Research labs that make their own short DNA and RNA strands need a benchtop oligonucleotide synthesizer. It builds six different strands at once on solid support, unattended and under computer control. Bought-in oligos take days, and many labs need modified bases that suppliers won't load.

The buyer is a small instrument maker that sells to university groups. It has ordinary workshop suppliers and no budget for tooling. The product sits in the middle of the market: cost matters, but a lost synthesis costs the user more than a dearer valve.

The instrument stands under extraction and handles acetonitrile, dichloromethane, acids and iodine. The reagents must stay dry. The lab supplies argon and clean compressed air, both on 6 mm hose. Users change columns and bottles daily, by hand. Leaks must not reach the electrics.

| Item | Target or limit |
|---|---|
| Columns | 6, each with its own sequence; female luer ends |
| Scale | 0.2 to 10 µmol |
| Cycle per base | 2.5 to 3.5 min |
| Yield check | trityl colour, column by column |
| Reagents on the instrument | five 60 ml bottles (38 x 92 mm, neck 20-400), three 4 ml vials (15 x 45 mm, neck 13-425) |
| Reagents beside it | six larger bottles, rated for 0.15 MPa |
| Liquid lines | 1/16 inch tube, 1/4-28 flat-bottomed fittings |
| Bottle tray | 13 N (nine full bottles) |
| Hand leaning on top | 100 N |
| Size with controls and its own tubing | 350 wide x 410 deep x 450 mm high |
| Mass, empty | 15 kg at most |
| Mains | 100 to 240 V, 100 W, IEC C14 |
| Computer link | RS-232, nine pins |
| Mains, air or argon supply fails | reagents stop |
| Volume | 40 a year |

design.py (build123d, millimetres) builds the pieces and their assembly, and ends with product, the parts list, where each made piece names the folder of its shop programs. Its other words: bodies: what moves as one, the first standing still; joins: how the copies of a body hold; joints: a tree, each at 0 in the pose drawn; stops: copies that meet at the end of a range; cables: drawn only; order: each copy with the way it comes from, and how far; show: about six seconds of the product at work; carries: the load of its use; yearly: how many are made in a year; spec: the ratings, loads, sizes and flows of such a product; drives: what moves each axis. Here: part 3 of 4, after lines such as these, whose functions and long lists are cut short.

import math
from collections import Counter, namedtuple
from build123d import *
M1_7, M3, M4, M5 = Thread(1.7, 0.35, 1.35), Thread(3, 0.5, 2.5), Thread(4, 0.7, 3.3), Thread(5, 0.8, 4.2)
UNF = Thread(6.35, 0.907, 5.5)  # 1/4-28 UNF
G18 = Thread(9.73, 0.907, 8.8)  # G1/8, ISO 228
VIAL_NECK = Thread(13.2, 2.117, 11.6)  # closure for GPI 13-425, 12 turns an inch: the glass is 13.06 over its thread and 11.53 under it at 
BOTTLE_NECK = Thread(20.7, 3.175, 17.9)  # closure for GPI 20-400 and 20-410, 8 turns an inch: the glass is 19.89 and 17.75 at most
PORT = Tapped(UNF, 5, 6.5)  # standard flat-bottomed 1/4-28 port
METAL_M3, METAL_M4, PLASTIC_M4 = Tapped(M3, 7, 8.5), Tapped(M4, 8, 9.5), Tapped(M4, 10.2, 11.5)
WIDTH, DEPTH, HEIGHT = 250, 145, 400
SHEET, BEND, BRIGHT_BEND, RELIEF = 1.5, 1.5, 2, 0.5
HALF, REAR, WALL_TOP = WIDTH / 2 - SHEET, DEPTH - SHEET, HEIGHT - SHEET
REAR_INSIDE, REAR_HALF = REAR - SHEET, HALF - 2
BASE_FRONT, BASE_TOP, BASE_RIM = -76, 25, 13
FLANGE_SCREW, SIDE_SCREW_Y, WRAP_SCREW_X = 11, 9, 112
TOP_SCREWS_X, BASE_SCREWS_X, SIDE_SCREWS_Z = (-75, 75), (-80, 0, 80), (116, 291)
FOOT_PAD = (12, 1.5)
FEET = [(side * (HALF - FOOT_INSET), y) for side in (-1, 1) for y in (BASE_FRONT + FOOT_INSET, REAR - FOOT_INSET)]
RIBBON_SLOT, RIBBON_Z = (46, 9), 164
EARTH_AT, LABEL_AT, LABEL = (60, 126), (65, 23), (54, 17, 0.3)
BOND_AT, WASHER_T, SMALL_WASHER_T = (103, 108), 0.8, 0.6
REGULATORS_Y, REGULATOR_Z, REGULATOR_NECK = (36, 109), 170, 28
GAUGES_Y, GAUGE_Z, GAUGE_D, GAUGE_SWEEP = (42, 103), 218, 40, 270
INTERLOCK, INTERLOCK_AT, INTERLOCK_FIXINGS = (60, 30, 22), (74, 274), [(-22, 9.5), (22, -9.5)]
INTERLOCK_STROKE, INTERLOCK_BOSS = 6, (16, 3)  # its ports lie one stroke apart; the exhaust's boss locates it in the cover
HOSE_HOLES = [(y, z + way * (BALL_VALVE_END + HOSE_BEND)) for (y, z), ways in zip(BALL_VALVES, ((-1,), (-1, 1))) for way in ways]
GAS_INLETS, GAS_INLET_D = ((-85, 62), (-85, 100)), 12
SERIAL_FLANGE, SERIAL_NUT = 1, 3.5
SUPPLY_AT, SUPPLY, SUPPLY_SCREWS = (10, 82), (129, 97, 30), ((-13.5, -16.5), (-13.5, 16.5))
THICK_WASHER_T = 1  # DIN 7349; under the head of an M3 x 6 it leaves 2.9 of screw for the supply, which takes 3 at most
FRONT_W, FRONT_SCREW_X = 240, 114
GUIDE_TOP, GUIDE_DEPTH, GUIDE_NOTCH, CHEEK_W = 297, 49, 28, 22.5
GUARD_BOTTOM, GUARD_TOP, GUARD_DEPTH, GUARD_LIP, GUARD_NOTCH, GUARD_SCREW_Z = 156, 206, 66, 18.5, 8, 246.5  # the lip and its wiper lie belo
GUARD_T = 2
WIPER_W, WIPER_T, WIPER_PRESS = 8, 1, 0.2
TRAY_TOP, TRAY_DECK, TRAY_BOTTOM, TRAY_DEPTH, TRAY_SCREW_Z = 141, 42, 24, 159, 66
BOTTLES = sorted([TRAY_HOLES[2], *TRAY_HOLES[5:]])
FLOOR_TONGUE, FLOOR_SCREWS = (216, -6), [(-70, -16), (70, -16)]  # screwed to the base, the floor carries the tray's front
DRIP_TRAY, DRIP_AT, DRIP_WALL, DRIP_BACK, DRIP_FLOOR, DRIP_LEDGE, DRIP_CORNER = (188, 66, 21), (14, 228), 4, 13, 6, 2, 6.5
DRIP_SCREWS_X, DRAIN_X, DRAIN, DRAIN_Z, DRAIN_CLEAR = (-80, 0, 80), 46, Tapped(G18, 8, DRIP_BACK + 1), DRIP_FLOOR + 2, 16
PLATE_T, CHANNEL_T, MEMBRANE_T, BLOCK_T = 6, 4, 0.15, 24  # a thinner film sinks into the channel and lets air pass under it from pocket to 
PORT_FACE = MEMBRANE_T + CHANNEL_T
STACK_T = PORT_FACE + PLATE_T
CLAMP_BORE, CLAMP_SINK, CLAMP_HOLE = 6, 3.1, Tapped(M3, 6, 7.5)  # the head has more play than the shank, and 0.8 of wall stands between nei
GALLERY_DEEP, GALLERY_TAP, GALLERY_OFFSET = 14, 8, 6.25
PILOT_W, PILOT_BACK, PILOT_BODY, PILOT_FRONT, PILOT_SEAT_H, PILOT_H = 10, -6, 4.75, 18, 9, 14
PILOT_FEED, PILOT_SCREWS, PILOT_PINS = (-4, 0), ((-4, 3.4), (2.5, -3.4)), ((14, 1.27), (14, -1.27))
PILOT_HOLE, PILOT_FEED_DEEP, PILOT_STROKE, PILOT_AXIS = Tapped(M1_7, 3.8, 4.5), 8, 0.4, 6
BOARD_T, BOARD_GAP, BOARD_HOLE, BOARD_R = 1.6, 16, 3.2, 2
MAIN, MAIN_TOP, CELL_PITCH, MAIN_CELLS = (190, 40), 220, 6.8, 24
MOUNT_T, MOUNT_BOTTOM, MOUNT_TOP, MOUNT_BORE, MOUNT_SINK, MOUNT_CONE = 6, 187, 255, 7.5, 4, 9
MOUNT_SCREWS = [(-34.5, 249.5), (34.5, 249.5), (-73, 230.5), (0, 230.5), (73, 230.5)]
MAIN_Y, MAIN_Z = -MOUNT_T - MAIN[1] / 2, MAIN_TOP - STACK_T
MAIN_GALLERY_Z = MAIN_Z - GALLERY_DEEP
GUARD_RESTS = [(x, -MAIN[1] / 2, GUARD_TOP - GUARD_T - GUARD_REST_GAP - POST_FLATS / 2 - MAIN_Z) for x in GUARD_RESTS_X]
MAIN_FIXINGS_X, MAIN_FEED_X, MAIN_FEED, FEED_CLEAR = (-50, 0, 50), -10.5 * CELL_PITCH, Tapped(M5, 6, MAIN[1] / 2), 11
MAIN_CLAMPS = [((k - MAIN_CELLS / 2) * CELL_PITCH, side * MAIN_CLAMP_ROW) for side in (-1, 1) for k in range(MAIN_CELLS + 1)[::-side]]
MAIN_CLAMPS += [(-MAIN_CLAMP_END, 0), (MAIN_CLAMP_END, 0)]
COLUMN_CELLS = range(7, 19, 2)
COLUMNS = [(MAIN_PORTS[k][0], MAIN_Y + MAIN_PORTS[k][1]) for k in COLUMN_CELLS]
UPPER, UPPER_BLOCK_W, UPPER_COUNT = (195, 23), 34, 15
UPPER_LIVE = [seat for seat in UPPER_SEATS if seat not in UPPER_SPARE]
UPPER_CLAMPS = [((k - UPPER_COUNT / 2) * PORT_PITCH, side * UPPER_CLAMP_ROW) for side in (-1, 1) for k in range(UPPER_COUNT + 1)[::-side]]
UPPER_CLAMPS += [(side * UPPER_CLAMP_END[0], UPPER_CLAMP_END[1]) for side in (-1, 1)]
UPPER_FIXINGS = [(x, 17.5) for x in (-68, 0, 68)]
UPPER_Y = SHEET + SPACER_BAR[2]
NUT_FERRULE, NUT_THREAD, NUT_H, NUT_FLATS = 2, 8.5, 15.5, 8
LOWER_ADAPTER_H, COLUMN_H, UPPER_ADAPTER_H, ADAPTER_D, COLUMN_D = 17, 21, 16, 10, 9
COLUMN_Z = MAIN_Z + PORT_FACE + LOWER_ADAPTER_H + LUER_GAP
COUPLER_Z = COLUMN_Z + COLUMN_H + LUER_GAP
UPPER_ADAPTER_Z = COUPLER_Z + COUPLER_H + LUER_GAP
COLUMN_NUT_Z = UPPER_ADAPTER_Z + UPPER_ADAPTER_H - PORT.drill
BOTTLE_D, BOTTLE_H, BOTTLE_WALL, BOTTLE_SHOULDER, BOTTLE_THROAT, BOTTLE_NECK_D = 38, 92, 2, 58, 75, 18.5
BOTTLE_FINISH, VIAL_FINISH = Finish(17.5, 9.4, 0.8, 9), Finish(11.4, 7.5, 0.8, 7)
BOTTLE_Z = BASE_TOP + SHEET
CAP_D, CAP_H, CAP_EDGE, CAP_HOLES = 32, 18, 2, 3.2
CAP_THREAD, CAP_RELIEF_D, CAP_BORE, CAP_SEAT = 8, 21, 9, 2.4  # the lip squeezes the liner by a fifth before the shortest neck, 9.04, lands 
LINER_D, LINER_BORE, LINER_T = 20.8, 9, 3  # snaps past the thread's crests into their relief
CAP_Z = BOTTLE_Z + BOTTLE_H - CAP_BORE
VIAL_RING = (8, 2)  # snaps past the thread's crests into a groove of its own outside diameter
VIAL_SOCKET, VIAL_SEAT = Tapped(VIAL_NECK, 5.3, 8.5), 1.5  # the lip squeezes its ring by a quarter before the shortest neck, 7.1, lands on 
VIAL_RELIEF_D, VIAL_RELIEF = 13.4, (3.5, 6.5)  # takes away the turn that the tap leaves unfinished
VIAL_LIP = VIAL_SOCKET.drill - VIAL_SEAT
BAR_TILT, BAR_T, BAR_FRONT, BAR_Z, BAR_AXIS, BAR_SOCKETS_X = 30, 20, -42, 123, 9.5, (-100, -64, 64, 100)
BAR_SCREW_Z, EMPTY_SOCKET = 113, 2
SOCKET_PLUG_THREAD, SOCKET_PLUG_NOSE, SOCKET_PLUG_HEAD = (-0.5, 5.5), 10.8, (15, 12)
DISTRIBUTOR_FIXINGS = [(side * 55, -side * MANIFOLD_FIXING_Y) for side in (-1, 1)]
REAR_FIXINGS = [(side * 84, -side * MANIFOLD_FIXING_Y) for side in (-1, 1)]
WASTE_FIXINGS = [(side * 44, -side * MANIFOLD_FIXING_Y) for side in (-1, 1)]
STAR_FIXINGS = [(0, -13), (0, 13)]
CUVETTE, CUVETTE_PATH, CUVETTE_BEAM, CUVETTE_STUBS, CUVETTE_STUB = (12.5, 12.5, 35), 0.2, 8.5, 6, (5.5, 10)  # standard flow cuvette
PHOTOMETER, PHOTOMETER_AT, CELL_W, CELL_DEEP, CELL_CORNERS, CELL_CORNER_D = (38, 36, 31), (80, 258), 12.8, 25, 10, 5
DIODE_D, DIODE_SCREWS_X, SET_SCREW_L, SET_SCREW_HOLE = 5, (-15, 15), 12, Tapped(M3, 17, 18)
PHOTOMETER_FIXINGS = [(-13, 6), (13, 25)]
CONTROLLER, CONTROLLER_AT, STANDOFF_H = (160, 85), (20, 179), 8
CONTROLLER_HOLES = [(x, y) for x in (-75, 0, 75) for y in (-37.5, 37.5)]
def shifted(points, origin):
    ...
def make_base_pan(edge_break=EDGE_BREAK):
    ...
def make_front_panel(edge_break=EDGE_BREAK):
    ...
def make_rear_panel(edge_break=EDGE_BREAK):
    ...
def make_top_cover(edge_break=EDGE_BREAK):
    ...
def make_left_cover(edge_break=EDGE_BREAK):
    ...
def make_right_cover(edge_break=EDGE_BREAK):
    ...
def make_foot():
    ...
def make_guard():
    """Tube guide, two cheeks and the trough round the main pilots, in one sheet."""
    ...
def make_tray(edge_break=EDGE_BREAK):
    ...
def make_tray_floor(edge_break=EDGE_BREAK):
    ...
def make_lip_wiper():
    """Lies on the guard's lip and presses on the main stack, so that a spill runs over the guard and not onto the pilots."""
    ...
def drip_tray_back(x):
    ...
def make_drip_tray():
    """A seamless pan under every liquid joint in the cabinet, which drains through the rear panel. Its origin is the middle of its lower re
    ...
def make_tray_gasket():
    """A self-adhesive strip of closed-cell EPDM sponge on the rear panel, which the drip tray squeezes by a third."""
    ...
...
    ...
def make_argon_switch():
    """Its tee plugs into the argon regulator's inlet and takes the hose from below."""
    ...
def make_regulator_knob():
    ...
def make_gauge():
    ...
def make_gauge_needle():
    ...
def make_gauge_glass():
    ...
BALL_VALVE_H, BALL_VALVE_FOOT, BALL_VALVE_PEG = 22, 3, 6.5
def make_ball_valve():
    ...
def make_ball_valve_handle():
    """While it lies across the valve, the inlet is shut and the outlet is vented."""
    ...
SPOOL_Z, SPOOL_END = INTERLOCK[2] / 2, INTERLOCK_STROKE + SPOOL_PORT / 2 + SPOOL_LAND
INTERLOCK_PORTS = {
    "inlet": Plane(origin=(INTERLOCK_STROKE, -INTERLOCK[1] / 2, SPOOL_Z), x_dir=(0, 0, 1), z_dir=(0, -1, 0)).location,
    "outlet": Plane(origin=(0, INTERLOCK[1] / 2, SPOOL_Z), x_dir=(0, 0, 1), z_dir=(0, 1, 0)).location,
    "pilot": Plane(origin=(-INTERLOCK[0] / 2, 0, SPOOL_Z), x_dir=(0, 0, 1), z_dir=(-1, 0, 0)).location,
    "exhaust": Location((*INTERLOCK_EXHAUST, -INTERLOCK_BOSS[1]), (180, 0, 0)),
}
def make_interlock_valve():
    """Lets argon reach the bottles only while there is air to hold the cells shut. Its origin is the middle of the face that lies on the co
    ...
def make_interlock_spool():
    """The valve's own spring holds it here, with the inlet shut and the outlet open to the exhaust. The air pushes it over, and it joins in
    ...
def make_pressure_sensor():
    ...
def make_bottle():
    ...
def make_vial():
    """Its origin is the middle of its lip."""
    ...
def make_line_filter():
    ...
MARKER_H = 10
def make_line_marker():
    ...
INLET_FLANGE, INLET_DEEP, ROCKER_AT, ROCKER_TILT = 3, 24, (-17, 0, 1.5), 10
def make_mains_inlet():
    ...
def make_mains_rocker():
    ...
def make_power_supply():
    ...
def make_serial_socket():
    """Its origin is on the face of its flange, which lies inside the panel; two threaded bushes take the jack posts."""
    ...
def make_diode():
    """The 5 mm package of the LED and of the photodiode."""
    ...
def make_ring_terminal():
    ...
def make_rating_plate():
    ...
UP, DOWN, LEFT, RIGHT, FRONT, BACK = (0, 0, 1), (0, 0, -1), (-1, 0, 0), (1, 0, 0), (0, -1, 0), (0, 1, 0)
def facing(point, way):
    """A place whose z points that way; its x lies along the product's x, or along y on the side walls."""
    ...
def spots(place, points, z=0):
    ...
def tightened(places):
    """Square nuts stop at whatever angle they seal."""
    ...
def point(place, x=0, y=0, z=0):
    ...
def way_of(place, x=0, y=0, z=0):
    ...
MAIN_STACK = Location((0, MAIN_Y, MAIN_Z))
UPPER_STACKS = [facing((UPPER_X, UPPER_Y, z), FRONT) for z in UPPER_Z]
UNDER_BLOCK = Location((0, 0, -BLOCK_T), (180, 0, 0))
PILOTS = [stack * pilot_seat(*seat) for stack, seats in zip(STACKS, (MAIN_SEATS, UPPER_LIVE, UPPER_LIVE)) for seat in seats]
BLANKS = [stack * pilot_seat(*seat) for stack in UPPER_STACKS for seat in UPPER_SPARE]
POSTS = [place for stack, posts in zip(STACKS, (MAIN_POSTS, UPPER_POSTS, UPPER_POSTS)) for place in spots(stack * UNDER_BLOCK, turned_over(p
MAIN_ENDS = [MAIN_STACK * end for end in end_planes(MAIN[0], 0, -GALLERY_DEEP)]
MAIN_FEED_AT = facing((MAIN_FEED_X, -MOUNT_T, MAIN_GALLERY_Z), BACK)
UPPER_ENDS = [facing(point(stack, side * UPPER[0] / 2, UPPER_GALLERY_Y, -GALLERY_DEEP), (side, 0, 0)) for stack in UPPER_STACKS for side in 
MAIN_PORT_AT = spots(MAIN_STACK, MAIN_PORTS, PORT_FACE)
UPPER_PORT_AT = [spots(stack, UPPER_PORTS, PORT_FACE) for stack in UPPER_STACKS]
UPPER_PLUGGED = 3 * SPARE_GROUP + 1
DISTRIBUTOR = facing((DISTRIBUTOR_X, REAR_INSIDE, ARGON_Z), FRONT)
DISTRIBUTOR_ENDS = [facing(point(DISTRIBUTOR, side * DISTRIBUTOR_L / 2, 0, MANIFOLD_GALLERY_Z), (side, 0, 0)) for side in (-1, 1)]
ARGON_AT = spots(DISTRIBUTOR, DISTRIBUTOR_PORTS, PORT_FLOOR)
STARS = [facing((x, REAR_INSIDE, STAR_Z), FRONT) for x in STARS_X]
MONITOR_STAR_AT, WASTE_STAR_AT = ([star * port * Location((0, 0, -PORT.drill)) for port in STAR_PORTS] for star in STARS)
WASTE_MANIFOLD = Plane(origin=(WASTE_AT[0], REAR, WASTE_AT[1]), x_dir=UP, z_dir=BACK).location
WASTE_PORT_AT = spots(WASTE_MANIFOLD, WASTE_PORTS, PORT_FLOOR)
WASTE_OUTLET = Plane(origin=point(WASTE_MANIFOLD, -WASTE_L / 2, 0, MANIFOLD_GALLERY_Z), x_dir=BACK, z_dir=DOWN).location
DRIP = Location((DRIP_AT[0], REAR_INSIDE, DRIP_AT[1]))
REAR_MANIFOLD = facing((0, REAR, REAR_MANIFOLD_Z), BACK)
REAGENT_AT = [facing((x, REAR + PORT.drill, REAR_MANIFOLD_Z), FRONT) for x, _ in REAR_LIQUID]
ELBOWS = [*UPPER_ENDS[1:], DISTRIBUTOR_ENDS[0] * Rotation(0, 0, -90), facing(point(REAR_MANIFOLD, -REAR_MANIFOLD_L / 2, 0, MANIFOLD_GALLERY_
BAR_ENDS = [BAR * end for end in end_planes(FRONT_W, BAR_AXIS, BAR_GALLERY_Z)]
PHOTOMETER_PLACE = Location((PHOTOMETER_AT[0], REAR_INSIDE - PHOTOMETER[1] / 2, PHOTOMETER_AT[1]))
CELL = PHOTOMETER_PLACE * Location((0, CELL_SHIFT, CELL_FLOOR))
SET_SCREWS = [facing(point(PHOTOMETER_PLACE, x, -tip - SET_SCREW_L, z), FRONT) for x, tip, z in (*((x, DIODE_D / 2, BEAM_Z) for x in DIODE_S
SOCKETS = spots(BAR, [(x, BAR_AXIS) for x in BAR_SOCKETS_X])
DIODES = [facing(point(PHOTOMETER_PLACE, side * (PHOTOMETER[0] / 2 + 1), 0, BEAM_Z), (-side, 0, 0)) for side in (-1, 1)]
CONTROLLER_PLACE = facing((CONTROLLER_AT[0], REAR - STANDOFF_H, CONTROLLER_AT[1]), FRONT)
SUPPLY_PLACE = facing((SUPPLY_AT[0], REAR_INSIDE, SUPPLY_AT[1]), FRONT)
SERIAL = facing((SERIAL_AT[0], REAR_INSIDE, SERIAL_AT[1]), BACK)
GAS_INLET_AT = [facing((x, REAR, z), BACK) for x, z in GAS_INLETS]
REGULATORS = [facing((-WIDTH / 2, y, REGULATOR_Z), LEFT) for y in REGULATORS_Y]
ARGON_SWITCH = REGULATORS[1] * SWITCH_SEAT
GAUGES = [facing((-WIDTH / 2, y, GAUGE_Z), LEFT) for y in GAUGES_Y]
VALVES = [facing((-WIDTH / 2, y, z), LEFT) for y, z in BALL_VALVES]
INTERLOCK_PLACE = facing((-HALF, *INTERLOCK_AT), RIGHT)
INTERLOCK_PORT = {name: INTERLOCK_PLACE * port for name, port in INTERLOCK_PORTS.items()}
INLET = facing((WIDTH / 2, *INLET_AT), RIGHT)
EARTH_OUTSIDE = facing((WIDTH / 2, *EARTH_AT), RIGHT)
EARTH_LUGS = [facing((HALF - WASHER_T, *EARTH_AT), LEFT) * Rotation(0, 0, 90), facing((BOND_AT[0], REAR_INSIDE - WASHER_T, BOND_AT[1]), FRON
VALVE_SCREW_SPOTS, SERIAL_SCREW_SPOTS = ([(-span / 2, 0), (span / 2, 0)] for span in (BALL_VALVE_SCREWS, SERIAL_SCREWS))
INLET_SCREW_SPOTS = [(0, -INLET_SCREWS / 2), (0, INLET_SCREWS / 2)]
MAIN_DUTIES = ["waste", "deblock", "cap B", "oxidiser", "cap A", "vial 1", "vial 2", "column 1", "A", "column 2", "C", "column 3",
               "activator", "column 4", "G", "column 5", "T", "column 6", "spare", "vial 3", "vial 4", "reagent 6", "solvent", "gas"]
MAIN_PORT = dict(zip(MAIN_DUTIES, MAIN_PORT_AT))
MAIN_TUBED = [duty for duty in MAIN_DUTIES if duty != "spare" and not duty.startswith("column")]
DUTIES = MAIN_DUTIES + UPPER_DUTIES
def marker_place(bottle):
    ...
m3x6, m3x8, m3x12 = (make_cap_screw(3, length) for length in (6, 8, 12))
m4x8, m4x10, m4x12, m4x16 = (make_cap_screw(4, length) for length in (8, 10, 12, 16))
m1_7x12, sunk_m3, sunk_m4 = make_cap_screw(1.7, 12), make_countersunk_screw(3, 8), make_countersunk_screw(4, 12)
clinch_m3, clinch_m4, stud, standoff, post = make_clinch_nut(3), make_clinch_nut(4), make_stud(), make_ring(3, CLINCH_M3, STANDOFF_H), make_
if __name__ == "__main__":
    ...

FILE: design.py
    foot, pad, spacer_bar, cap = make_foot(), make_foot_pad(), make_spacer_bar(), make_bottle_cap()
    upper_block, upper_membrane, upper_channels = make_upper_valve_block(), make_upper_membrane(), make_upper_channel_block()
    upper_plate, upper_board = make_upper_fitting_plate(), make_upper_valve_board()
    pilot, armature, blank = make_pilot_valve(), make_pilot_armature(), make_blanking_plate()
    nut, port_plug, gallery_plug, elbow = make_tube_nut(), make_port_plug(), make_gallery_plug(), make_elbow()
    column, coupler, lower_adapter, upper_adapter = make_column(), make_luer_coupler(), make_lower_adapter(), make_upper_adapter()
    bottle, vial, line_filter, marker = make_bottle(), make_vial(), make_line_filter(), make_line_marker()
    liner, vial_ring, grommet, diode = make_bottle_seal(), make_o_ring(*VIAL_RING), make_grommet(), make_diode()
    knob, regulator_nut, twin_elbow = make_regulator_knob(), make_ring(REGULATOR_NECK, 34, 6), make_elbow(branches=2)
    gauge, needle, glass, gauge_ring = make_gauge(), make_gauge_needle(), make_gauge_glass(), make_ring(GAUGE_D, GAUGE_D + 6, 5)
    ball_valve, handle, gas_inlet, inlet_nut = make_ball_valve(), make_ball_valve_handle(), make_gas_inlet(), make_hex_nut(GAS_INLET_D, 15, 4)
    earth_nut, earth_washer, lock_washer, lug = make_hex_nut(4, 7, 3.2), make_ring(4.3, 9, WASHER_T), make_ring(4.3, 8, WASHER_T), make_ring_terminal()
    collar, small_washer, jack_post, set_screw = make_ring(1.7, 6, 6), make_ring(3.2, 6, SMALL_WASHER_T), make_jack_post(), make_set_screw(SET_SCREW_L)
    coil_socket, star, barb = make_coil_socket(), make_star_manifold(), make_hose_barb()
    thick_washer = make_ring(3.2, 9, THICK_WASHER_T)
    sides, flange_ys = (-1, 1), (FLANGE_SCREW, REAR - FLANGE_SCREW)
    under_base = [(x, y) for y in flange_ys for x in BASE_SCREWS_X] + FLOOR_SCREWS
    assembly = Compound(children=[
        Location((0, 0, BASE_TOP)) * make_base_pan(),  # Base pan-1
        *[facing((x, y, BASE_TOP), DOWN) * stud for x, y in FEET],  # Foot stud
        *[Location((x, y, BASE_TOP - SHEET)) * foot for x, y in FEET],  # Foot
        *[Location((x, y, FOOT_PAD[1])) * pad for x, y in FEET],  # Foot pad
        Location((0, 0, 0)) * make_front_panel(),  # Front panel-1
        Location((0, REAR, 0)) * make_rear_panel(),  # Rear panel-1
        Location((0, REAR / 2, WALL_TOP)) * make_top_cover(),  # Top cover-1
        Location((-WIDTH / 2, 0, 0)) * make_left_cover(),  # Left cover-1
        Location((WIDTH / 2, 0, 0)) * make_right_cover(),  # Right cover-1
        *[Location((x, y, BASE_TOP + SHEET)) * clinch_m4 for y in flange_ys for x in BASE_SCREWS_X],  # Base clinch nut
        *[facing((x, y, BASE_TOP - SHEET), DOWN) * lock_washer for x, y in under_base],  # Base washer
        *[facing((x, y, BASE_TOP - SHEET - WASHER_T), DOWN) * m4x8 for x, y in under_base],  # Base screw
        *[facing((x, y, WALL_TOP - SHEET), DOWN) * clinch_m4 for y in flange_ys for x in TOP_SCREWS_X],  # Top clinch nut
        *[Location((x, y, HEIGHT)) * m4x8 for y in flange_ys for x in TOP_SCREWS_X],  # Top screw
        *[facing((s * (HALF - SHEET), SIDE_SCREW_Y, z), (-s, 0, 0)) * clinch_m3 for s in sides for z in SIDE_SCREWS_Z],  # Side clinch nut
        *[facing((s * WIDTH / 2, SIDE_SCREW_Y, z), (s, 0, 0)) * m3x6 for s in sides for z in SIDE_SCREWS_Z],  # Side screw
        *[facing((s * WRAP_SCREW_X, REAR_INSIDE, z), FRONT) * clinch_m3 for s in sides for z in SIDE_SCREWS_Z],  # Wrap clinch nut
        *[facing((s * WRAP_SCREW_X, DEPTH, z), BACK) * small_washer for s in sides for z in SIDE_SCREWS_Z],  # Wrap washer
        *[facing((s * WRAP_SCREW_X, DEPTH + SMALL_WASHER_T, z), BACK) * m3x6 for s in sides for z in SIDE_SCREWS_Z],  # Wrap screw

        *[facing((x, SHEET, z), BACK) * clinch_m4 for x, z in MOUNT_SCREWS + [(s * FRONT_SCREW_X, z) for s in sides for z in (GUARD_SCREW_Z, TRAY_SCREW_Z)]],  # Front clinch nut
        facing((0, 0, RIBBON_Z), FRONT) * make_ribbon_grommet(),  # Ribbon grommet-1
        Location((0, 0, 0)) * make_guard(),  # Guard-1
        Location((0, MAIN_Y - MAIN[1] / 2 + WIPER_PRESS, GUARD_TOP)) * make_lip_wiper(),  # Lip wiper-1
        *[facing((s * FRONT_SCREW_X, -GUARD_T, GUARD_SCREW_Z), FRONT) * m4x8 for s in sides],  # Guard screw
        *[MAIN_STACK * facing(at, FRONT) * post for at in GUARD_RESTS],  # Guard rest
        Location((0, 0, 0)) * make_tray(),  # Tray-1
        Location((0, 0, BASE_TOP)) * make_tray_floor(),  # Tray floor-1
        *[Location((x, y, BASE_TOP + SHEET)) * clinch_m4 for x, y in FLOOR_SCREWS],  # Floor clinch nut
        *[facing((s * FRONT_SCREW_X, -SHEET, TRAY_SCREW_Z), FRONT) * m4x8 for s in sides],  # Tray screw
        facing((0, 0, MOUNT_BOTTOM), FRONT) * make_mounting_plate(),  # Mounting plate-1
        *[facing((x, MOUNT_SINK - MOUNT_T, z), FRONT) * m4x8 for x, z in MOUNT_SCREWS],  # Mounting screw
        *[facing((x, 0, MAIN_GALLERY_Z), BACK) * sunk_m4 for x in MAIN_FIXINGS_X],  # Main block screw
        MAIN_STACK * make_main_valve_block(),  # Main valve block-1
        MAIN_STACK * make_main_membrane(),  # Main membrane-1
        MAIN_STACK * Location((0, 0, MEMBRANE_T)) * make_main_channel_block(),  # Main channel block-1
        MAIN_STACK * Location((0, 0, PORT_FACE)) * make_main_fitting_plate(),  # Main fitting plate-1
        *[place * m3x12 for place in spots(MAIN_STACK, MAIN_CLAMPS, STACK_T - CLAMP_SINK)],  # Main clamp screw
        MAIN_STACK * UNDER_BLOCK * Location((0, 0, BOARD_GAP)) * make_main_valve_board(),  # Main valve board-1
        MAIN_FEED_AT * make_air_connector(),  # Air connector-1
        *[stack * upper_block for stack in UPPER_STACKS],  # Upper valve block
        *[stack * upper_membrane for stack in UPPER_STACKS],  # Upper membrane
        *[stack * Location((0, 0, MEMBRANE_T)) * upper_channels for stack in UPPER_STACKS],  # Upper channel block
        *[stack * Location((0, 0, PORT_FACE)) * upper_plate for stack in UPPER_STACKS],  # Upper fitting plate
        *[place * m3x12 for stack in UPPER_STACKS for place in spots(stack, UPPER_CLAMPS, STACK_T - CLAMP_SINK)],  # Upper clamp screw
        *[stack * UNDER_BLOCK * Location((0, 0, BOARD_GAP)) * upper_board for stack in UPPER_STACKS],  # Upper valve board
        *[stack * Location((0, UPPER_FIXINGS[0][1], 0)) * spacer_bar for stack in UPPER_STACKS],  # Spacer bar
        *[place * m4x16 for stack in UPPER_STACKS for place in spots(stack, UPPER_FIXINGS, UPPER_Y)],  # Upper block screw
        *[place * pilot for place in PILOTS],  # Pilot valve
        *[place * armature for place in PILOTS],  # Pilot armature
        *[place * Location((PILOT_PINS[0][0], 0, BOARD_GAP + BOARD_T)) * coil_socket for place in PILOTS],  # Coil socket
        *[place * blank for place in BLANKS],  # Blanking plate
        *[place * m1_7x12 for seat in PILOTS + BLANKS for place in spots(seat, PILOT_SCREWS, PILOT_SEAT_H)],  # Pilot screw
        *[place * post for place in POSTS],  # Board post
        *[place * Location((0, 0, BOARD_GAP + BOARD_T)) * m3x6 for place in POSTS],  # Valve board screw
        *[place * gallery_plug for place in (*MAIN_ENDS, DISTRIBUTOR_ENDS[1], REGULATORS[0] * REGULATOR_PORT)],  # Gallery plug
        *[place * elbow for place in (*ELBOWS, INTERLOCK_PORT["inlet"])],  # Elbow
        UPPER_ENDS[0] * make_pressure_sensor(),  # Pressure sensor-1
        *[place * nut for place in tightened([MAIN_PORT[duty] for duty in MAIN_TUBED])],  # Main tube nut
        *[place * nut for place in tightened([place for ports in UPPER_PORT_AT for k, place in enumerate(ports) if k != UPPER_PLUGGED])],  # Upper tube nut
        *[place * port_plug for place in (MAIN_PORT["spare"], *(ports[UPPER_PLUGGED] for ports in UPPER_PORT_AT))],  # Port plug
        *[MAIN_PORT_AT[k] * lower_adapter for k in COLUMN_CELLS],  # Lower adapter
        *[Location((*COLUMNS[k], COLUMN_Z)) * column for k in (0, 4)],  # Green column
        Location((*COLUMNS[1], COLUMN_Z)) * column,  # Red column-1
        *[Location((*COLUMNS[k], COLUMN_Z)) * column for k in (2, 5)],  # Yellow column
        Location((*COLUMNS[3], COLUMN_Z)) * column,  # Blue column-1
        *[Location((x, y, COUPLER_Z)) * coupler for x, y in COLUMNS],  # Luer coupler
        *[Location((x, y, UPPER_ADAPTER_Z)) * upper_adapter for x, y in COLUMNS],  # Upper adapter
        *[place * nut for place in tightened([Location((x, y, COLUMN_NUT_Z)) for x, y in COLUMNS])],  # Column nut
        *[Location((*COLUMNS[k], GUIDE_TOP)) * collar for k in (2, 4)],  # Line collar
        BAR * make_vial_bar(),  # Vial bar-1
        *[facing((s * FRONT_SCREW_X, SHEET, BAR_SCREW_Z), BACK) * m4x12 for s in sides],  # Vial bar screw
        BAR_ENDS[0] * make_end_fitting(UNF, 8.5, 6, 1.6),  # Bar connector-1
        BAR_ENDS[1] * make_end_fitting(UNF, 8.5, 16),  # Bar plug-1
        *[place * Location((0, 0, VIAL_LIP + VIAL_SEAT / 2)) * vial_ring for place in SOCKETS],  # Vial seal
        *[place * Location((0, 0, VIAL_LIP)) * vial for k, place in enumerate(SOCKETS) if k != EMPTY_SOCKET],  # Vial
        SOCKETS[EMPTY_SOCKET] * make_socket_plug(),  # Socket plug-1
        *[Location((x, y, BOTTLE_Z)) * bottle for x, y in BOTTLES],  # Bottle
        *[Location((x, y, CAP_Z)) * cap for x, y in BOTTLES],  # Bottle cap
        *[Location((x, y, CAP_Z + CAP_BORE + CAP_SEAT - LINER_T)) * liner for x, y in BOTTLES],  # Bottle seal
        *[Location((x - CAP_HOLES / 2, y, BOTTLE_Z + 4)) * line_filter for x, y in BOTTLES],  # Line filter
        *[marker_place(k) * marker for k in range(len(BOTTLES))],  # Bottle marker
        *[MAIN_PORT[duty] * Location((0, 0, NUT_H + MARKER_H / 2)) * marker for duty in MAIN_TUBED if MAIN_DUTIES.index(duty) % 2],  # Port marker
        DRIP * make_drip_tray(),  # Drip tray-1
        facing(point(DRIP, z=DRIP_TRAY[2]), FRONT) * make_tray_gasket(),  # Tray gasket-1
        *[DRIP * drip_tray_back(x) * Location((0, 0, SHEET)) * m4x10 for x in DRIP_SCREWS_X],  # Drip tray screw
        PHOTOMETER_PLACE * make_photometer_body(),  # Photometer body-1
        *[facing((x, REAR, z), BACK) * m4x10 for x, z in shifted(PHOTOMETER_FIXINGS, PHOTOMETER_AT)],  # Photometer screw
        CELL * make_flow_cuvette(),  # Flow cuvette-1
        DIODES[0] * diode,  # Blue LED-1
        DIODES[1] * diode,  # Photodiode-1
        *[place * set_screw for place in SET_SCREWS],  # Set screw
        DISTRIBUTOR * make_distributor(),  # Distributor-1
        *[DISTRIBUTOR * place * Location((0, 0, SHEET)) * m4x10 for place in underside(DISTRIBUTOR_FIXINGS)],  # Distributor screw
        *[place * star for place in STARS],  # Star manifold
        *[at * place * Location((0, 0, SHEET)) * m3x8 for at in STARS for place in underside(STAR_FIXINGS)],  # Star screw
        *[place * nut for place in MONITOR_STAR_AT + WASTE_STAR_AT],  # Star tube nut
        REAR_MANIFOLD * make_rear_manifold(),  # Rear manifold-1
        *[REAR_MANIFOLD * place * Location((0, 0, SHEET)) * m4x10 for place in underside(REAR_FIXINGS)],  # Rear manifold screw
        *[place * nut for place in tightened(ARGON_AT + REAGENT_AT + WASTE_PORT_AT)],  # Manifold tube nut
        CONTROLLER_PLACE * make_controller_board(),  # Controller board-1
        *[place * standoff for place in spots(CONTROLLER_PLACE, CONTROLLER_HOLES, -STANDOFF_H)],  # Standoff
        *[place * m3x6 for place in spots(CONTROLLER_PLACE, CONTROLLER_HOLES, BOARD_T)],  # Controller screw
        SUPPLY_PLACE * make_power_supply(),  # Power supply-1
        *[facing((x, REAR, z), BACK) * small_washer for x, z in shifted(SUPPLY_SCREWS, SUPPLY_AT)],  # Supply washer
        *[facing((x, REAR + SMALL_WASHER_T, z), BACK) * thick_washer for x, z in shifted(SUPPLY_SCREWS, SUPPLY_AT)],  # Thick washer
        *[facing((x, REAR + SMALL_WASHER_T + THICK_WASHER_T, z), BACK) * m3x6 for x, z in shifted(SUPPLY_SCREWS, SUPPLY_AT)],  # Supply screw
        SERIAL * make_serial_socket(),  # Serial socket-1
        *[place * jack_post for place in spots(SERIAL, SERIAL_SCREW_SPOTS, SHEET)],  # Jack post
        GAS_INLET_AT[0] * gas_inlet,  # Air inlet-1
        GAS_INLET_AT[1] * gas_inlet,  # Argon inlet-1
        *[place * Location((0, 0, -SHEET - 4)) * inlet_nut for place in GAS_INLET_AT],  # Gas inlet nut
        REGULATORS[0] * make_regulator(outlets=3),  # Air regulator-1
        REGULATORS[0] * knob,  # Air knob-1
        REGULATORS[1] * make_regulator(outlets=2),  # Argon regulator-1
        REGULATORS[1] * knob,  # Argon knob-1
        REGULATORS[1] * REGULATOR_PORT * make_relief_valve(),  # Relief valve-1
        ARGON_SWITCH * make_argon_switch(),  # Argon switch-1
        *[place * regulator_nut for place in REGULATORS],  # Regulator nut
        GAUGES[0] * gauge,  # Air gauge-1
        GAUGES[0] * needle,  # Air needle-1
        GAUGES[0] * glass,  # Air gauge glass-1
        GAUGES[1] * gauge,  # Argon gauge-1
        GAUGES[1] * needle,  # Argon needle-1
        GAUGES[1] * glass,  # Argon gauge glass-1
        *[place * Location((0, 0, -SHEET - 5)) * gauge_ring for place in GAUGES],  # Gauge ring
        INTERLOCK_PLACE * make_interlock_valve(),  # Interlock valve-1
        INTERLOCK_PLACE * make_interlock_spool(),  # Interlock spool-1
        *[INTERLOCK_PORT[port] * twin_elbow for port in ("outlet", "pilot")],  # Twin elbow
        *[INTERLOCK_PLACE * place * Location((0, 0, SHEET)) * m4x8 for place in underside(INTERLOCK_FIXINGS)],  # Interlock screw
        *[place * ball_valve for place in VALVES],  # Ball valve
        *[place * handle for place in VALVES],  # Ball valve handle
        *[valve * place * Location((0, 0, SHEET)) * clinch_m3 for valve in VALVES for place in underside(VALVE_SCREW_SPOTS)],  # Valve clinch nut
        *[place * m3x8 for valve in VALVES for place in spots(valve, VALVE_SCREW_SPOTS, BALL_VALVE_FOOT)],  # Ball valve screw
        *[facing((-WIDTH / 2, y, z), LEFT) * grommet for y, z in HOSE_HOLES],  # Grommet
        INLET * make_mains_inlet(),  # Mains inlet-1
        INLET * Location(ROCKER_AT, (ROCKER_TILT, 0, 0)) * make_mains_rocker(),  # Mains rocker-1
        *[INLET * place * Location((0, 0, SHEET)) * clinch_m3 for place in underside(INLET_SCREW_SPOTS)],  # Inlet clinch nut
        *[place * sunk_m3 for place in spots(INLET, INLET_SCREW_SPOTS, INLET_FLANGE)],  # Inlet screw
        *[place * Location((0, 0, -WASHER_T)) * lock_washer for place in EARTH_LUGS],  # Lock washer
        *[place * lug for place in EARTH_LUGS],  # Ring terminal
        EARTH_LUGS[0] * Location((0, 0, WASHER_T)) * make_earth_bolt(),  # Earth bolt-1
        EARTH_LUGS[1] * Location((0, 0, -WASHER_T - SHEET)) * stud,  # Earth stud-1
        EARTH_LUGS[1] * Location((0, 0, WASHER_T)) * earth_nut,  # Stud nut-1
        *[EARTH_OUTSIDE * Location((0, 0, z)) * earth_washer for z in (0, 4)],  # Earth washer
        *[EARTH_OUTSIDE * Location((0, 0, z)) * earth_nut for z in (0.8, 4.8)],  # Earth nut
        facing((WIDTH / 2, *LABEL_AT), RIGHT) * make_rating_plate(),  # Rating plate-1
        WASTE_MANIFOLD * make_waste_manifold(),  # Waste manifold-1
        *[WASTE_MANIFOLD * place * Location((0, 0, SHEET)) * m4x10 for place in underside(WASTE_FIXINGS)],  # Waste manifold screw
        WASTE_OUTLET * make_elbow_barb(),  # Elbow barb-1
        *[place * barb for place in (DRIP * drip_tray_back(DRAIN_X), INTERLOCK_PORT["exhaust"])],  # Hose barb
    ])


# ================================================================ the product
GREEN, WHITE, BLACK = "#2f9f58 paint", "#f2f2f0 plastic", "#1c1c20 plastic"


def made(names, material, finish):
    return {name: {"folder": name.lower().replace(" ", "_"), "material": material, "finish": finish} for name in names}


def standard(size, *names, finish="stainless steel", **more):
    return {name: {"bought": size, "finish": finish, **more} for name in names}


def unit(name, material, finish, grams, *threads):
    return {"bought": name, "material": material, "finish": finish, "grams": grams, **({"threads": list(threads)} if threads else {})}


def thread(male, size, low, high, x=0, y=0):
    return {"male": male, "d": size[0], "pitch": size[1], "from": [x, y, high], "to": [x, y, low]}


PILOT = "3/2 solenoid pilot valve, 10 mm, normally open, 24 V 1 W, exhaust conductance C 0.04 or more, with O-rings and plug-in pins"
Gas = namedtuple("Gas", "working lowest highest dial")
GASES = {"Air": Gas(0.35, 0.05, 0.4, 1), "Argon": Gas(0.06, 0.01, 0.1, 0.16)}  # MPa
RELIEF_OPENS, RELIEF_FULL = 0.08, 0.09  # MPa
ARGON_LOW = 0.1  # MPa, ahead of the argon regulator
INTERLOCK_OPENS, INTERLOCK_SHUTS = 0.25, 0.2  # MPa of air
INTERLOCK_VALVE = ("air-piloted 3/2 spool valve G1/8, normally closed, spring return, snap action, 0 to 0.8 MPa either way, PTFE seals, "
                   f"pilot on at {INTERLOCK_OPENS} MPa and off at {INTERLOCK_SHUTS} MPa")
BALL_VALVE = "quarter-turn 3/2 ball valve that vents its outlet when shut, 4 mm push-in ports"
MAINS = "IEC C14 mains inlet 250 V 10 A with two-pole rocker switch and fuse T3.15 A"
TUBE_NUT = unit("flangeless nut 1/4-28 with ferrule for 1/16 inch tube", "PTFE", WHITE, 1.2, thread(True, UNF, NUT_FERRULE, NUT_THREAD))
COLUMN_COLOURS = {"Green column": "#5cc79f", "Red column": "#d9607c", "Yellow column": "#e2da55", "Blue column": "#b2e0e6"}

PIECES = {
    **made(["Base pan", "Front panel", "Rear panel", "Top cover", "Left cover", "Right cover"], "steel DC01", GREEN),
    **made(["Foot"], "aluminium 6061-T6", GREEN),
    **made(["Guard", "Tray", "Tray floor"], "stainless steel 304", "stainless steel"),
    **made(["Main fitting plate", "Upper fitting plate"], "stainless steel 316", "stainless steel"),
    **made(["Main channel block", "Upper channel block", "Rear manifold"], "PPS-GF40", "#8a909c plastic"),
    **made(["Main membrane", "Upper membrane", "Bottle cap", "Waste manifold"], "PTFE", WHITE),
    **made(["Drip tray"], "PP", WHITE),
    **made(["Tray gasket"], "foam", "#6c7078 plastic"),  # closed-cell EPDM sponge, ASTM D1056 2A2
    **made(["Lip wiper"], "rubber EPDM", "#6c7078 plastic"),
    **made(["Bottle seal"], "rubber EPDM", "black rubber"),
    **made(["Main valve block", "Upper valve block", "Mounting plate", "Spacer bar"], "aluminium 6061-T6", "aluminium"),
    **made(["Vial bar", "Socket plug", "Photometer body", "Distributor"], "acetal (POM)", BLACK),
    **made(["Main valve board", "Upper valve board", "Controller board"], "FR4", "green plastic"),
    **standard("ISO4762 M3x6", "Side screw", "Wrap screw", "Valve board screw", "Controller screw", "Supply screw"),
    **standard("ISO4026 M3x12", "Set screw"),
    **standard("ISO4762 M3x8", "Ball valve screw", "Star screw"),
    **standard("ISO4762 M3x12", "Main clamp screw", "Upper clamp screw"),  # tightened to 0.5 N m from the middle outward: 7 MPa on the membrane
    **standard("ISO4762 M4x8", "Base screw", "Top screw", "Guard screw", "Tray screw", "Mounting screw", "Interlock screw"),
    **standard("ISO4762 M4x10", "Photometer screw", "Distributor screw", "Rear manifold screw", "Waste manifold screw", "Drip tray screw"),
    **standard("ISO4762 M4x12", "Vial bar screw"),
    **standard("ISO4762 M4x16", "Upper block screw"),
    **standard("ISO10642 M3x8", "Inlet screw"),
    **standard("ISO10642 M4x12", "Main block screw"),
    **standard("CLINCH M3", "Side clinch nut", "Wrap clinch nut", "Valve clinch nut", "Inlet clinch nut", finish="zinc steel"),
    **standard("CLINCH M4", "Base clinch nut", "Top clinch nut", "Front clinch nut", finish="zinc steel"),
    **standard("CLINCH M4", "Floor clinch nut"),  # the hardened kind, for stainless sheet
    **standard("STUD M4x10", "Foot stud", "Earth stud", finish="zinc steel"),
    **standard("STANDOFF M3x8", "Standoff", finish="zinc steel"),
    **standard("ISO4017 M4x16", "Earth bolt"),
    **standard("ISO4032 M4", "Earth nut", "Stud nut", finish="brass"),
    **standard("ISO7089 M4", "Earth washer", finish="brass"),
    **standard("ORING 8x2", "Vial seal", finish="black rubber", material="rubber EPDM"),  # bears acetonitrile
    **standard("FOOT 12x1.5", "Foot pad", finish="black rubber"),
    **standard("LED 5", "Blue LED", finish="blue plastic"),
    "Pilot screw": unit("socket screw M1.7 x 12", "stainless steel 304", "stainless steel", 0.3, thread(True, M1_7, -12, 0)),
    **{name: unit("hexagon spacer M3 x 16, male and female", "brass C360", "chrome", 3, thread(True, M3, -6, 0), thread(False, M3, BOARD_GAP - 8, BOARD_GAP)) for name in ("Board post", "Guard rest")},
    "Jack post": unit("D-sub jack post, M3 x 6 male and 4-40 female", "brass C360", "chrome", 0.8, thread(True, M3, -6, 0)),
    "Coil socket": unit("bottom-entry board socket, two ways at 2.54 mm, 3 A", "PBT-GF30", BLACK, 0.1),
    "Pilot valve": unit(PILOT, "PBT-GF30", "#c9c9c4 plastic", 10),
    "Pilot armature": unit(PILOT, "stainless steel 430", "#e0661c plastic", 1.5),
    "Blanking plate": unit("blanking plate for 10 mm pilots, with gasket", "PBT-GF30", "#c9c9c4 plastic", 1.5),
    **{name: TUBE_NUT for name in ("Main tube nut", "Upper tube nut", "Column nut", "Manifold tube nut", "Star tube nut")},
    "Star manifold": unit("seven-port star manifold of PEEK, 1/4-28, 1 mm bores", "PPS-GF40", "#cdbb94 plastic", 19, *(thread(False, M3, 0, METAL_M3.tap, x, y) for x, y in STAR_FIXINGS),
                          *({**thread(False, UNF, 0, 0), "from": point(port), "to": point(port, z=-PORT.tap)} for port in STAR_PORTS)),
    "Relief valve": unit(f"relief valve G1/8, set to {RELIEF_OPENS} MPa, with sealing ring", "brass C360", "chrome", 18, thread(True, G18, -6, 0)),
    "Flow cuvette": unit(f"flow cuvette 12.5 x 12.5 x 35, light path {CUVETTE_PATH} mm, with two screw connectors for 1/16 inch tube", "glass", "clear", 11),
    "Port plug": unit("ETFE blanking plug 1/4-28", "PTFE", "#e4e4ea plastic", 1.5, thread(True, UNF, NUT_FERRULE, 11)),
    "Bar plug": unit("plug 1/4-28 with sealing ring", "PTFE", WHITE, 2, thread(True, UNF, -6, 0)),
    "Bar connector": unit("tube connector 1/4-28 for 1/16 inch tube, with sealing ring", "PTFE", WHITE, 1.2, thread(True, UNF, -6, 0)),
    "Hose barb": unit("hose barb G1/8 for 6 mm bore, with sealing ring", "PTFE", WHITE, 3, thread(True, G18, -6, 0)),
    "Elbow barb": unit("elbow hose barb R1/8 for 6 mm bore, with thread seal", "PP", WHITE, 2, thread(True, G18, -6, 0)),
    "Gallery plug": unit("socket plug G1/8 with thread seal", "stainless steel 316", "stainless steel", 3, thread(True, G18, -6, 0)),
    "Elbow": unit("push-in swivel elbow G1/8 for 4 mm hose, with sealing ring", "PBT-GF30", "#d8d8d2 plastic", 8, thread(True, G18, -6, 0)),
    "Twin elbow": unit("push-in double swivel elbow G1/8 for two 4 mm hoses, with sealing ring", "PBT-GF30", "#d8d8d2 plastic", 14, thread(True, G18, -6, 0)),
    "Air connector": unit("push-in connector M5 for 4 mm hose, with sealing ring and non-return valve that opens at 0.01 MPa", "brass C360", "chrome", 6, thread(True, M5, -4.5, 0)),
    "Air inlet": unit("push-in bulkhead union M12 x 1 with non-return valve and 0.5 mm throttle insert, 6 mm to 4 mm hose", "brass C360", "chrome", 18, thread(True, (GAS_INLET_D, 1), -13, 0)),
    "Argon inlet": unit("push-in bulkhead union M12 x 1, 6 mm to 4 mm hose", "brass C360", "chrome", 18, thread(True, (GAS_INLET_D, 1), -13, 0)),
    "Argon switch": unit(f"pressure switch set to {ARGON_LOW} MPa, on a plug-in tee for 4 mm hose", "PBT-GF30", "#d8d8d2 plastic", 20),
    "Gas inlet nut": unit("bulkhead nut M12 x 1", "brass C360", "chrome", 3, thread(False, (GAS_INLET_D, 1), 0, 4)),
    "Lower adapter": unit("adapter 1/4-28 male to male luer", "PP", WHITE, 1, thread(True, UNF, NUT_FERRULE, PLATE_T + 0.5)),
    "Luer coupler": unit("coupler male luer to male luer", "PP", WHITE, 0.2),
    "Upper adapter": unit("adapter female luer to 1/4-28 female", "PP", WHITE, 0.8, thread(False, UNF, UPPER_ADAPTER_H - PORT.tap, UPPER_ADAPTER_H)),
    **{name: unit("synthesis column 1 umol, female luer at both ends, with support and two frits", "PP", f"{colour} plastic", 0.9) for name, colour in COLUMN_COLOURS.items()},
    "Bottle": unit(f"amber Boston round bottle 60 ml, neck 20-400, rated or proof-tested for {RELIEF_FULL} MPa", "glass", "#6e3205 plastic", 62, thread(True, BOTTLE_NECK, BOTTLE_H - BOTTLE_FINISH.end, BOTTLE_H - BOTTLE_FINISH.start)),
    "Vial": unit(f"screw vial 4 ml, neck 13-425, rated or proof-tested for {RELIEF_FULL} MPa", "glass", "clear", 5, thread(True, VIAL_NECK, -VIAL_FINISH.end, -VIAL_FINISH.start)),
    "Line filter": unit("porous polyethylene line filter 10 um", "HDPE", WHITE, 0.1),
    **{name: unit("marker sleeve for tubes", "PP", WHITE, 0.1) for name in ("Bottle marker", "Port marker", "Line collar")},
    "Regulator nut": unit("panel nut M28 x 1", "acetal (POM)", BLACK, 2.5, thread(False, (REGULATOR_NECK, 1), 0, 6)),
    "Gauge ring": unit("panel nut M40 x 1", "acetal (POM)", BLACK, 3, thread(False, (GAUGE_D, 1), 0, 5)),
    "Ball valve": unit(BALL_VALVE, "PBT-GF30", "#e2e0d6 plastic", 14),
    "Ball valve handle": unit(BALL_VALVE, "acetal (POM)", "#a9acb0 plastic", 4),

    "Interlock valve": unit(INTERLOCK_VALVE, "aluminium 6061-T6", "aluminium", 95, *(thread(False, M4, 0, METAL_M4.tap, x, y) for x, y in INTERLOCK_FIXINGS),
                            *({**thread(False, G18, 0, 0), "from": point(port), "to": point(port, z=-GALLERY_TAP)} for port in INTERLOCK_PORTS.values())),
    "Interlock spool": unit(INTERLOCK_VALVE, "stainless steel 303", "stainless steel", 9),
    "Grommet": unit("grommet 8 x 4.6 for 1.5 mm sheet", "rubber", "black rubber", 0.3),
    "Ribbon grommet": unit("oval grommet 46 x 9 for 1.5 mm sheet", "rubber", "black rubber", 0.6),
    "Pressure sensor": unit("pressure sensor 0 to 1 MPa, G1/8, 24 V, output 1 to 5 V", "stainless steel 304", "stainless steel", 14, thread(True, G18, -6, 0)),
    "Photodiode": unit("silicon photodiode, 5 mm", "PC", "clear", 0.3),
    "Power supply": unit("enclosed power supply, 100 to 240 V in, 24 V 4.5 A 100 W out", "aluminium 5052-H32", "aluminium", 340, *(thread(False, M3, 0, 5.5, x, y) for x, y in SUPPLY_SCREWS)),
    "Serial socket": unit("D-sub socket, nine pins, with M3 bushes, RS-232", "PBT-GF30", "zinc steel", 7, *(thread(False, M3, -SERIAL_FLANGE - SERIAL_NUT, 0, x, y) for x, y in SERIAL_SCREW_SPOTS)),
    "Mains inlet": unit(MAINS, "PA6-GF30 V0", BLACK, 28),
    "Mains rocker": unit(MAINS, "PA6-GF30 V0", "#34343a plastic", 1),
    **{name: unit("toothed lock washer DIN 6798 A 4.3", "spring steel", "zinc steel", 0.2) for name in ("Lock washer", "Base washer")},
    **{name: unit("toothed lock washer DIN 6798 A 3.2", "spring steel", "zinc steel", 0.1) for name in ("Wrap washer", "Supply washer")},
    "Thick washer": unit("thick washer DIN 7349 3.2", "stainless steel 304", "stainless steel", 0.4),
    "Ring terminal": unit("earth ring terminal M4 for two wires", "copper", "zinc steel", 1.5),
    "Rating plate": unit("self-adhesive aluminium rating plate 54 x 17", "aluminium 1050-H14", "aluminium", 0.7),
}
for gas, pressures in GASES.items():
    regulator_name = f"miniature pressure regulator {pressures.lowest} to {pressures.highest} MPa, panel mount, 4 mm push-in ports"
    gauge_name = f"panel pressure gauge 40 mm, 0 to {pressures.dial} MPa, 4 mm push-in port"
    PIECES |= {
        f"{gas} regulator": unit(regulator_name, "aluminium A380", "#2a2a2e paint", 110, thread(True, (REGULATOR_NECK, 1), -SHEET, 8),
                                 {**thread(False, G18, 0, 0), "from": point(REGULATOR_PORT), "to": point(REGULATOR_PORT, z=-GALLERY_TAP)}),
        f"{gas} knob": unit(regulator_name, "acetal (POM)", BLACK, 12),
        f"{gas} gauge": unit(gauge_name, "stainless steel 304", "#e8e8e4 paint", 55, thread(True, (GAUGE_D, 1), -12, 0)),
        f"{gas} needle": unit(gauge_name, "aluminium 5052-H32", "black paint", 0.2),
        f"{gas} gauge glass": unit(gauge_name, "PC", "clear", 1.5),
    }
PIECES["Main membrane"]["flexible"] = PIECES["Upper membrane"]["flexible"] = True
PIECES["Socket plug"]["threads"] = [thread(True, VIAL_NECK, *SOCKET_PLUG_THREAD)]
PIECES["Bottle cap"]["threads"] = [thread(False, BOTTLE_NECK, 0, CAP_THREAD)]
PIECES["Vial bar"]["threads"] = [thread(False, VIAL_NECK, 0, VIAL_RELIEF[0], x, BAR_AXIS) for x in BAR_SOCKETS_X]


def copies(name, first, last=None):
    """Copies 1 to first, or first to last."""
    return [f"{name}-{k}" for k in (range(1, first + 1) if last is None else range(first, last + 1))]


def put(names, way=None, travel=None):
    return {"put": [names] if isinstance(names, str) else names, **({"from": list(way), "travel": travel} if way else {})}


def group(name, *steps):
    return {"group": name, "steps": list(steps)}


def pilot_steps(first, last, blanks, posts, board, way):
    """Pilots, blanking plates and the board onto the back of a valve block."""
    screws = copies("Pilot screw", 2 * first - 1, 2 * last) + [f"Pilot screw-{2 * (len(PILOTS) + k) - j}" for k in blanks for j in (1, 0)]
    return [*(put([f"Pilot valve-{k}", f"Pilot armature-{k}"], way, 10) for k in range(first, last + 1)), *(put(f"Blanking plate-{k}", way, 10) for k in blanks),
            put(screws, way, 15), put(copies("Board post", *posts), way, 10),
            group(f"{board} with sockets", put(board), put(copies("Coil socket", first, last), way, 10)), put(f"@{board} with sockets", way, 10), put(copies("Valve board screw", *posts), way, 10)]


def upper_stack_steps(k):
    first, count = MAIN_CELLS + len(UPPER_LIVE) * (k - 1), len(UPPER_CLAMPS)
    return [put(f"Upper valve block-{k}"), put("Pressure sensor-1" if k == 1 else "Elbow-2", LEFT, 10), put(f"Elbow-{2 * k - 1}", RIGHT, 10),
            *(put(f"Upper {layer}-{k}", FRONT, 10) for layer in ("membrane", "channel block", "fitting plate")),
            put(copies("Upper clamp screw", count * (k - 1) + 1, count * k), FRONT, 16),
            *pilot_steps(first + 1, first + len(UPPER_LIVE), (2 * k - 1, 2 * k), (3 * k + 2, 3 * k + 4), f"Upper valve board-{k}", BACK)]


COLUMN_COPIES = ["Green column-1", "Red column-1", "Yellow column-1", "Blue column-1", "Green column-2", "Yellow column-2"]
UNDER_BAR = way_of(BAR, z=-1)
# Tubes and wires are laid while both sides and the top are open. Each side cover is plugged to its service loops as it stands beside the cabinet.
ORDER = [
    put("Base pan-1"), put(copies("Foot stud", 4), UP, 12), put(copies("Foot", 4), DOWN, 20), put(copies("Foot pad", 4), DOWN, 5),
    group("front", put("Front panel-1"), put(copies("Front clinch nut", 9), BACK, 5), put(copies("Base clinch nut", 3), UP, 5), put(copies("Top clinch nut", 2), DOWN, 5),
          put(copies("Side clinch nut", 2), RIGHT, 5), put(copies("Side clinch nut", 3, 4), LEFT, 5), put("Ribbon grommet-1", FRONT, 6)),
    put("@front", UP, 20), put(copies("Base washer", 3), DOWN, 12), put(copies("Base screw", 3), DOWN, 12),
    group("main stack", put("Main valve block-1"), put("Gallery plug-1", LEFT, 10), put("Gallery plug-2", RIGHT, 10), put("Air connector-1", BACK, 10), put(copies("Guard rest", 2), FRONT, 10),
          *(put(f"Main {layer}-1", UP, 10) for layer in ("membrane", "channel block", "fitting plate")), put(copies("Main clamp screw", len(MAIN_CLAMPS)), UP, 16),
          *pilot_steps(1, MAIN_CELLS, (), (1, 4), "Main valve board-1", DOWN), put("Mounting plate-1", BACK, 25), put(copies("Main block screw", 3), BACK, 15)),
    put("@main stack", FRONT, 25), put(copies("Mounting screw", 5), FRONT, 15),
    *(step for k in (2, 1) for step in (group(f"upper stack {k}", *upper_stack_steps(k)), put(f"Spacer bar-{k}", BACK, 15), put(f"@upper stack {k}", BACK, 25),
                                        put(copies("Upper block screw", 3 * k - 2, 3 * k), FRONT, 20))),
    group("floor", put("Tray floor-1"), put(copies("Floor clinch nut", 2), UP, 5)), group("tray", put("Tray-1"), put("@floor", DOWN, 20)), put("@tray", FRONT, 80),
    put(copies("Tray screw", 2), FRONT, 12), put(copies("Base washer", 7, 8), DOWN, 12), put(copies("Base screw", 7, 8), DOWN, 12),
    group("vial bar", put("Vial bar-1"), put("Bar connector-1", LEFT, 10), put("Bar plug-1", RIGHT, 10), put(copies("Vial seal", 4), UNDER_BAR, 12), put("Socket plug-1", UNDER_BAR, 10)),
    put("@vial bar", FRONT, 20), put(copies("Vial bar screw", 2), BACK, 15),
    group("photometer", put("Photometer body-1"), put("Blue LED-1", LEFT, 12), put("Photodiode-1", RIGHT, 12), put("Flow cuvette-1", UP, 28), put(copies("Set screw", 3), FRONT, 18)),
    group("argon distributor", put("Distributor-1"), put("Elbow-4", LEFT, 10), put("Gallery plug-3", RIGHT, 10)),
    *(group(f"star {k + 1}", put(f"Star manifold-{k + 1}"), *(put(f"Star tube nut-{len(ports) * k + n}", way_of(port, z=1), 10) for n, port in enumerate(ports, 1)))
      for k, ports in enumerate((MONITOR_STAR_AT, WASTE_STAR_AT))),
    group("waste manifold", put("Waste manifold-1"), put("Elbow barb-1", DOWN, 10), put(copies("Manifold tube nut", 17, 23), BACK, 10)),
    group("rear manifold", put("Rear manifold-1"), put("Elbow-5", LEFT, 10)),
    group("rear", put("Rear panel-1"), put(copies("Base clinch nut", 4, 6), UP, 5), put(copies("Top clinch nut", 3, 4), DOWN, 5),
          put(copies("Wrap clinch nut", 4), FRONT, 5), put(copies("Standoff", 6) + ["Earth stud-1"], BACK, 12),
          *(put(part, FRONT, 10) for part in ("Lock washer-2", "Ring terminal-2", "Stud nut-1")),
          put("@waste manifold", BACK, 10), put(copies("Waste manifold screw", 2), FRONT, 12), put("Power supply-1", FRONT, 25),
          *(put(copies(part, 2), BACK, 10) for part in ("Supply washer", "Thick washer", "Supply screw")),
          put("Controller board-1", FRONT, 20), put(copies("Controller screw", 6), FRONT, 10),
          put("Serial socket-1", FRONT, 12), put(copies("Jack post", 2), BACK, 14), put(["Air inlet-1", "Argon inlet-1"], BACK, 16), put(copies("Gas inlet nut", 2), FRONT, 15),
          put("@argon distributor", FRONT, 20), put(copies("Distributor screw", 2), BACK, 12), put("@star 1", FRONT, 20), put("@star 2", FRONT, 20), put(copies("Star screw", 4), BACK, 12),
          put("@photometer", FRONT, 20), put(copies("Photometer screw", 2), BACK, 12),
          put("@rear manifold", BACK, 20), put(copies("Rear manifold screw", 2), FRONT, 12), put(copies("Manifold tube nut", 16), FRONT, 16),
          put("Tray gasket-1", FRONT, 5), put("Drip tray-1", FRONT, 45), put(copies("Drip tray screw", 3), BACK, 12), put("Hose barb-1", BACK, 10)),
    put("@rear", BACK, 80), put(copies("Base washer", 4, 6), DOWN, 12), put(copies("Base screw", 4, 6), DOWN, 12),
    put(copies("Main tube nut", len(MAIN_TUBED)) + ["Port plug-1"], UP, 12), put(copies("Port marker", 6), UP, 10),
    put(copies("Upper tube nut", 2 * (UPPER_COUNT - 1)) + copies("Port plug", 2, 3), FRONT, 12),
    put(copies("Lower adapter", 6), UP, 10), put(COLUMN_COPIES, UP, 10), put(copies("Luer coupler", 6), UP, 10), put(copies("Upper adapter", 6), UP, 10), put(copies("Column nut", 6), UP, 10),
    put(copies("Vial", 3), UNDER_BAR, 10), put(copies("Bottle", 5), UP, 20), put(copies("Line filter", 5), UP, 95),
    *(step for k in range(1, len(BOTTLES) + 1) for step in (group(f"cap {k}", put(f"Bottle cap-{k}"), put(f"Bottle seal-{k}", DOWN, 12)), put(f"@cap {k}", UP, 10))),
    put(copies("Bottle marker", 5), UP, 10),
    group("interlock", put(["Interlock valve-1", "Interlock spool-1"]), put("Elbow-6", DOWN, 10), put("Twin elbow-1", UP, 10), put("Twin elbow-2", FRONT, 10)),
    group("left side", put("Left cover-1"), put(copies("Valve clinch nut", 4), RIGHT, 5), put(copies("Grommet", 3), LEFT, 6),
          *(put([f"{gas} regulator-1", f"{gas} knob-1"], RIGHT, 55) for gas in GASES), put(copies("Regulator nut", 2), LEFT, 55), put(["Gallery plug-4", "Relief valve-1"], FRONT, 8), put("Argon switch-1", DOWN, 14),
          *(put([f"{gas} gauge-1", f"{gas} needle-1", f"{gas} gauge glass-1"], LEFT, 36) for gas in GASES), put(copies("Gauge ring", 2), RIGHT, 35),
          put("@interlock", RIGHT, 10), put(copies("Interlock screw", 2), LEFT, 12), put("Hose barb-2", LEFT, 10),
          *(put([f"Ball valve-{k}", f"Ball valve handle-{k}"], LEFT, 10) for k in (1, 2)), put(copies("Ball valve screw", 4), LEFT, 40)),
    put("@left side", LEFT, 50),
    group("right side", put("Right cover-1"), put(copies("Inlet clinch nut", 2), LEFT, 5), put(["Mains inlet-1", "Mains rocker-1"], RIGHT, 35), put(copies("Inlet screw", 2), RIGHT, 12),
          put("Lock washer-1", LEFT, 5), put("Ring terminal-1", LEFT, 5), put("Earth bolt-1", LEFT, 20), *(put(f"Earth {part}-{k}", RIGHT, 16) for k in (1, 2) for part in ("washer", "nut")), put("Rating plate-1", RIGHT, 5)),
    put("@right side", RIGHT, 40),
    put(copies("Side screw", 2), LEFT, 10), put(copies("Side screw", 3, 4), RIGHT, 10), put(copies("Wrap washer", 4), BACK, 10), put(copies("Wrap screw", 4), BACK, 10),
    group("guard", put("Guard-1"), put("Lip wiper-1", UP, 5)), put("@guard", FRONT, 60), put(copies("Guard screw", 2), FRONT, 12), put(copies("Line collar", 2), UP, 2),
    put("Top cover-1", UP, 10), put(copies("Top screw", 4), UP, 12),
]

PRESSED = {
    "Base pan-1": copies("Foot stud", 4),
    "Front panel-1": copies("Front clinch nut", 9) + copies("Base clinch nut", 3) + copies("Top clinch nut", 2) + copies("Side clinch nut", 4),
    "Rear panel-1": copies("Base clinch nut", 4, 6) + copies("Top clinch nut", 3, 4) + copies("Wrap clinch nut", 4) + copies("Standoff", 6) + ["Earth stud-1"],
    "Left cover-1": copies("Valve clinch nut", 4),
    "Right cover-1": copies("Inlet clinch nut", 2),
    "Tray floor-1": copies("Floor clinch nut", 2),
}
BOARD_OF_SOCKET = ["Main valve board-1"] * MAIN_CELLS + [name for name in copies("Upper valve board", 2) for _ in UPPER_LIVE]
JOINS = [
    *([part, sheet, "press"] for sheet, parts in PRESSED.items() for part in parts),
    *([*pair, "press"] for k, name in enumerate(COLUMN_COPIES, 1)  # luer tapers, which a hand pushes on and twists off
      for pair in ((name, f"Lower adapter-{k}"), (name, f"Luer coupler-{k}"), (f"Upper adapter-{k}", f"Luer coupler-{k}"))),
    *([name, board, "solder"] for name, board in zip(copies("Coil socket", len(PILOTS)), BOARD_OF_SOCKET)),
    *([name, "Tray floor-1", "rests"] for name in copies("Bottle", 5)),
    *([name, "Left cover-1", "snap"] for name in copies("Grommet", 3)), ["Ribbon grommet-1", "Front panel-1", "snap"],
    ["Tray floor-1", "Tray-1", "weld"],  # spot welds along the lip
    ["Argon switch-1", "Argon regulator-1", "press"],  # its stem in the push-in inlet
    ["Rating plate-1", "Right cover-1", "glue"], ["Lip wiper-1", "Guard-1", "glue"], ["Tray gasket-1", "Rear panel-1", "glue"],
    *([pad, foot, "glue"] for pad, foot in zip(copies("Foot pad", 4), copies("Foot", 4))),
]


def hinge(name, copy, place, axis, span=None, **more):
    return {"name": name, "type": "hinge", "on": "frame", "moves": name, "at": point(place), "axis": way_of(place, *axis), **({"range": span} if span else {}), **more}, copy


MOVERS = [
    *(({"name": f"{duty} pilot", "type": "slide", "on": "frame", "moves": f"{duty} pilot", "at": point(place, z=PILOT_AXIS), "axis": way_of(place, x=-1), "range": [0, PILOT_STROKE]},
       f"Pilot armature-{k}") for k, (duty, place) in enumerate(zip(DUTIES, PILOTS), 1)),
    ({"name": "argon interlock", "type": "slide", "on": "frame", "moves": "argon interlock", "at": point(INTERLOCK_PLACE, z=SPOOL_Z), "axis": way_of(INTERLOCK_PLACE, x=1),
      "range": [0, INTERLOCK_STROKE], "holds_by": "load"}, "Interlock spool-1"),
    *(hinge(f"{gas.lower()} knob", f"{gas} knob-1", place, DOWN, holds_by=[f"{gas} knob-1", f"{gas} regulator-1"]) for gas, place in zip(GASES, REGULATORS)),
    *(hinge(f"{gas.lower()} needle", f"{gas} needle-1", place, DOWN, [0, GAUGE_SWEEP], holds_by="load") for gas, place in zip(GASES, GAUGES)),
    *(hinge(f"{bottles} tap", f"Ball valve handle-{k}", place, UP, [0, 90], holds_by=[f"Ball valve handle-{k}", f"Ball valve-{k}"])
      for k, (bottles, place) in enumerate(zip(("reagent", "amidite"), VALVES), 1)),
    hinge("mains switch", "Mains rocker-1", INLET * Location(ROCKER_AT), LEFT, [0, 2 * ROCKER_TILT], holds_by=["Mains rocker-1", "Mains inlet-1"]),
]
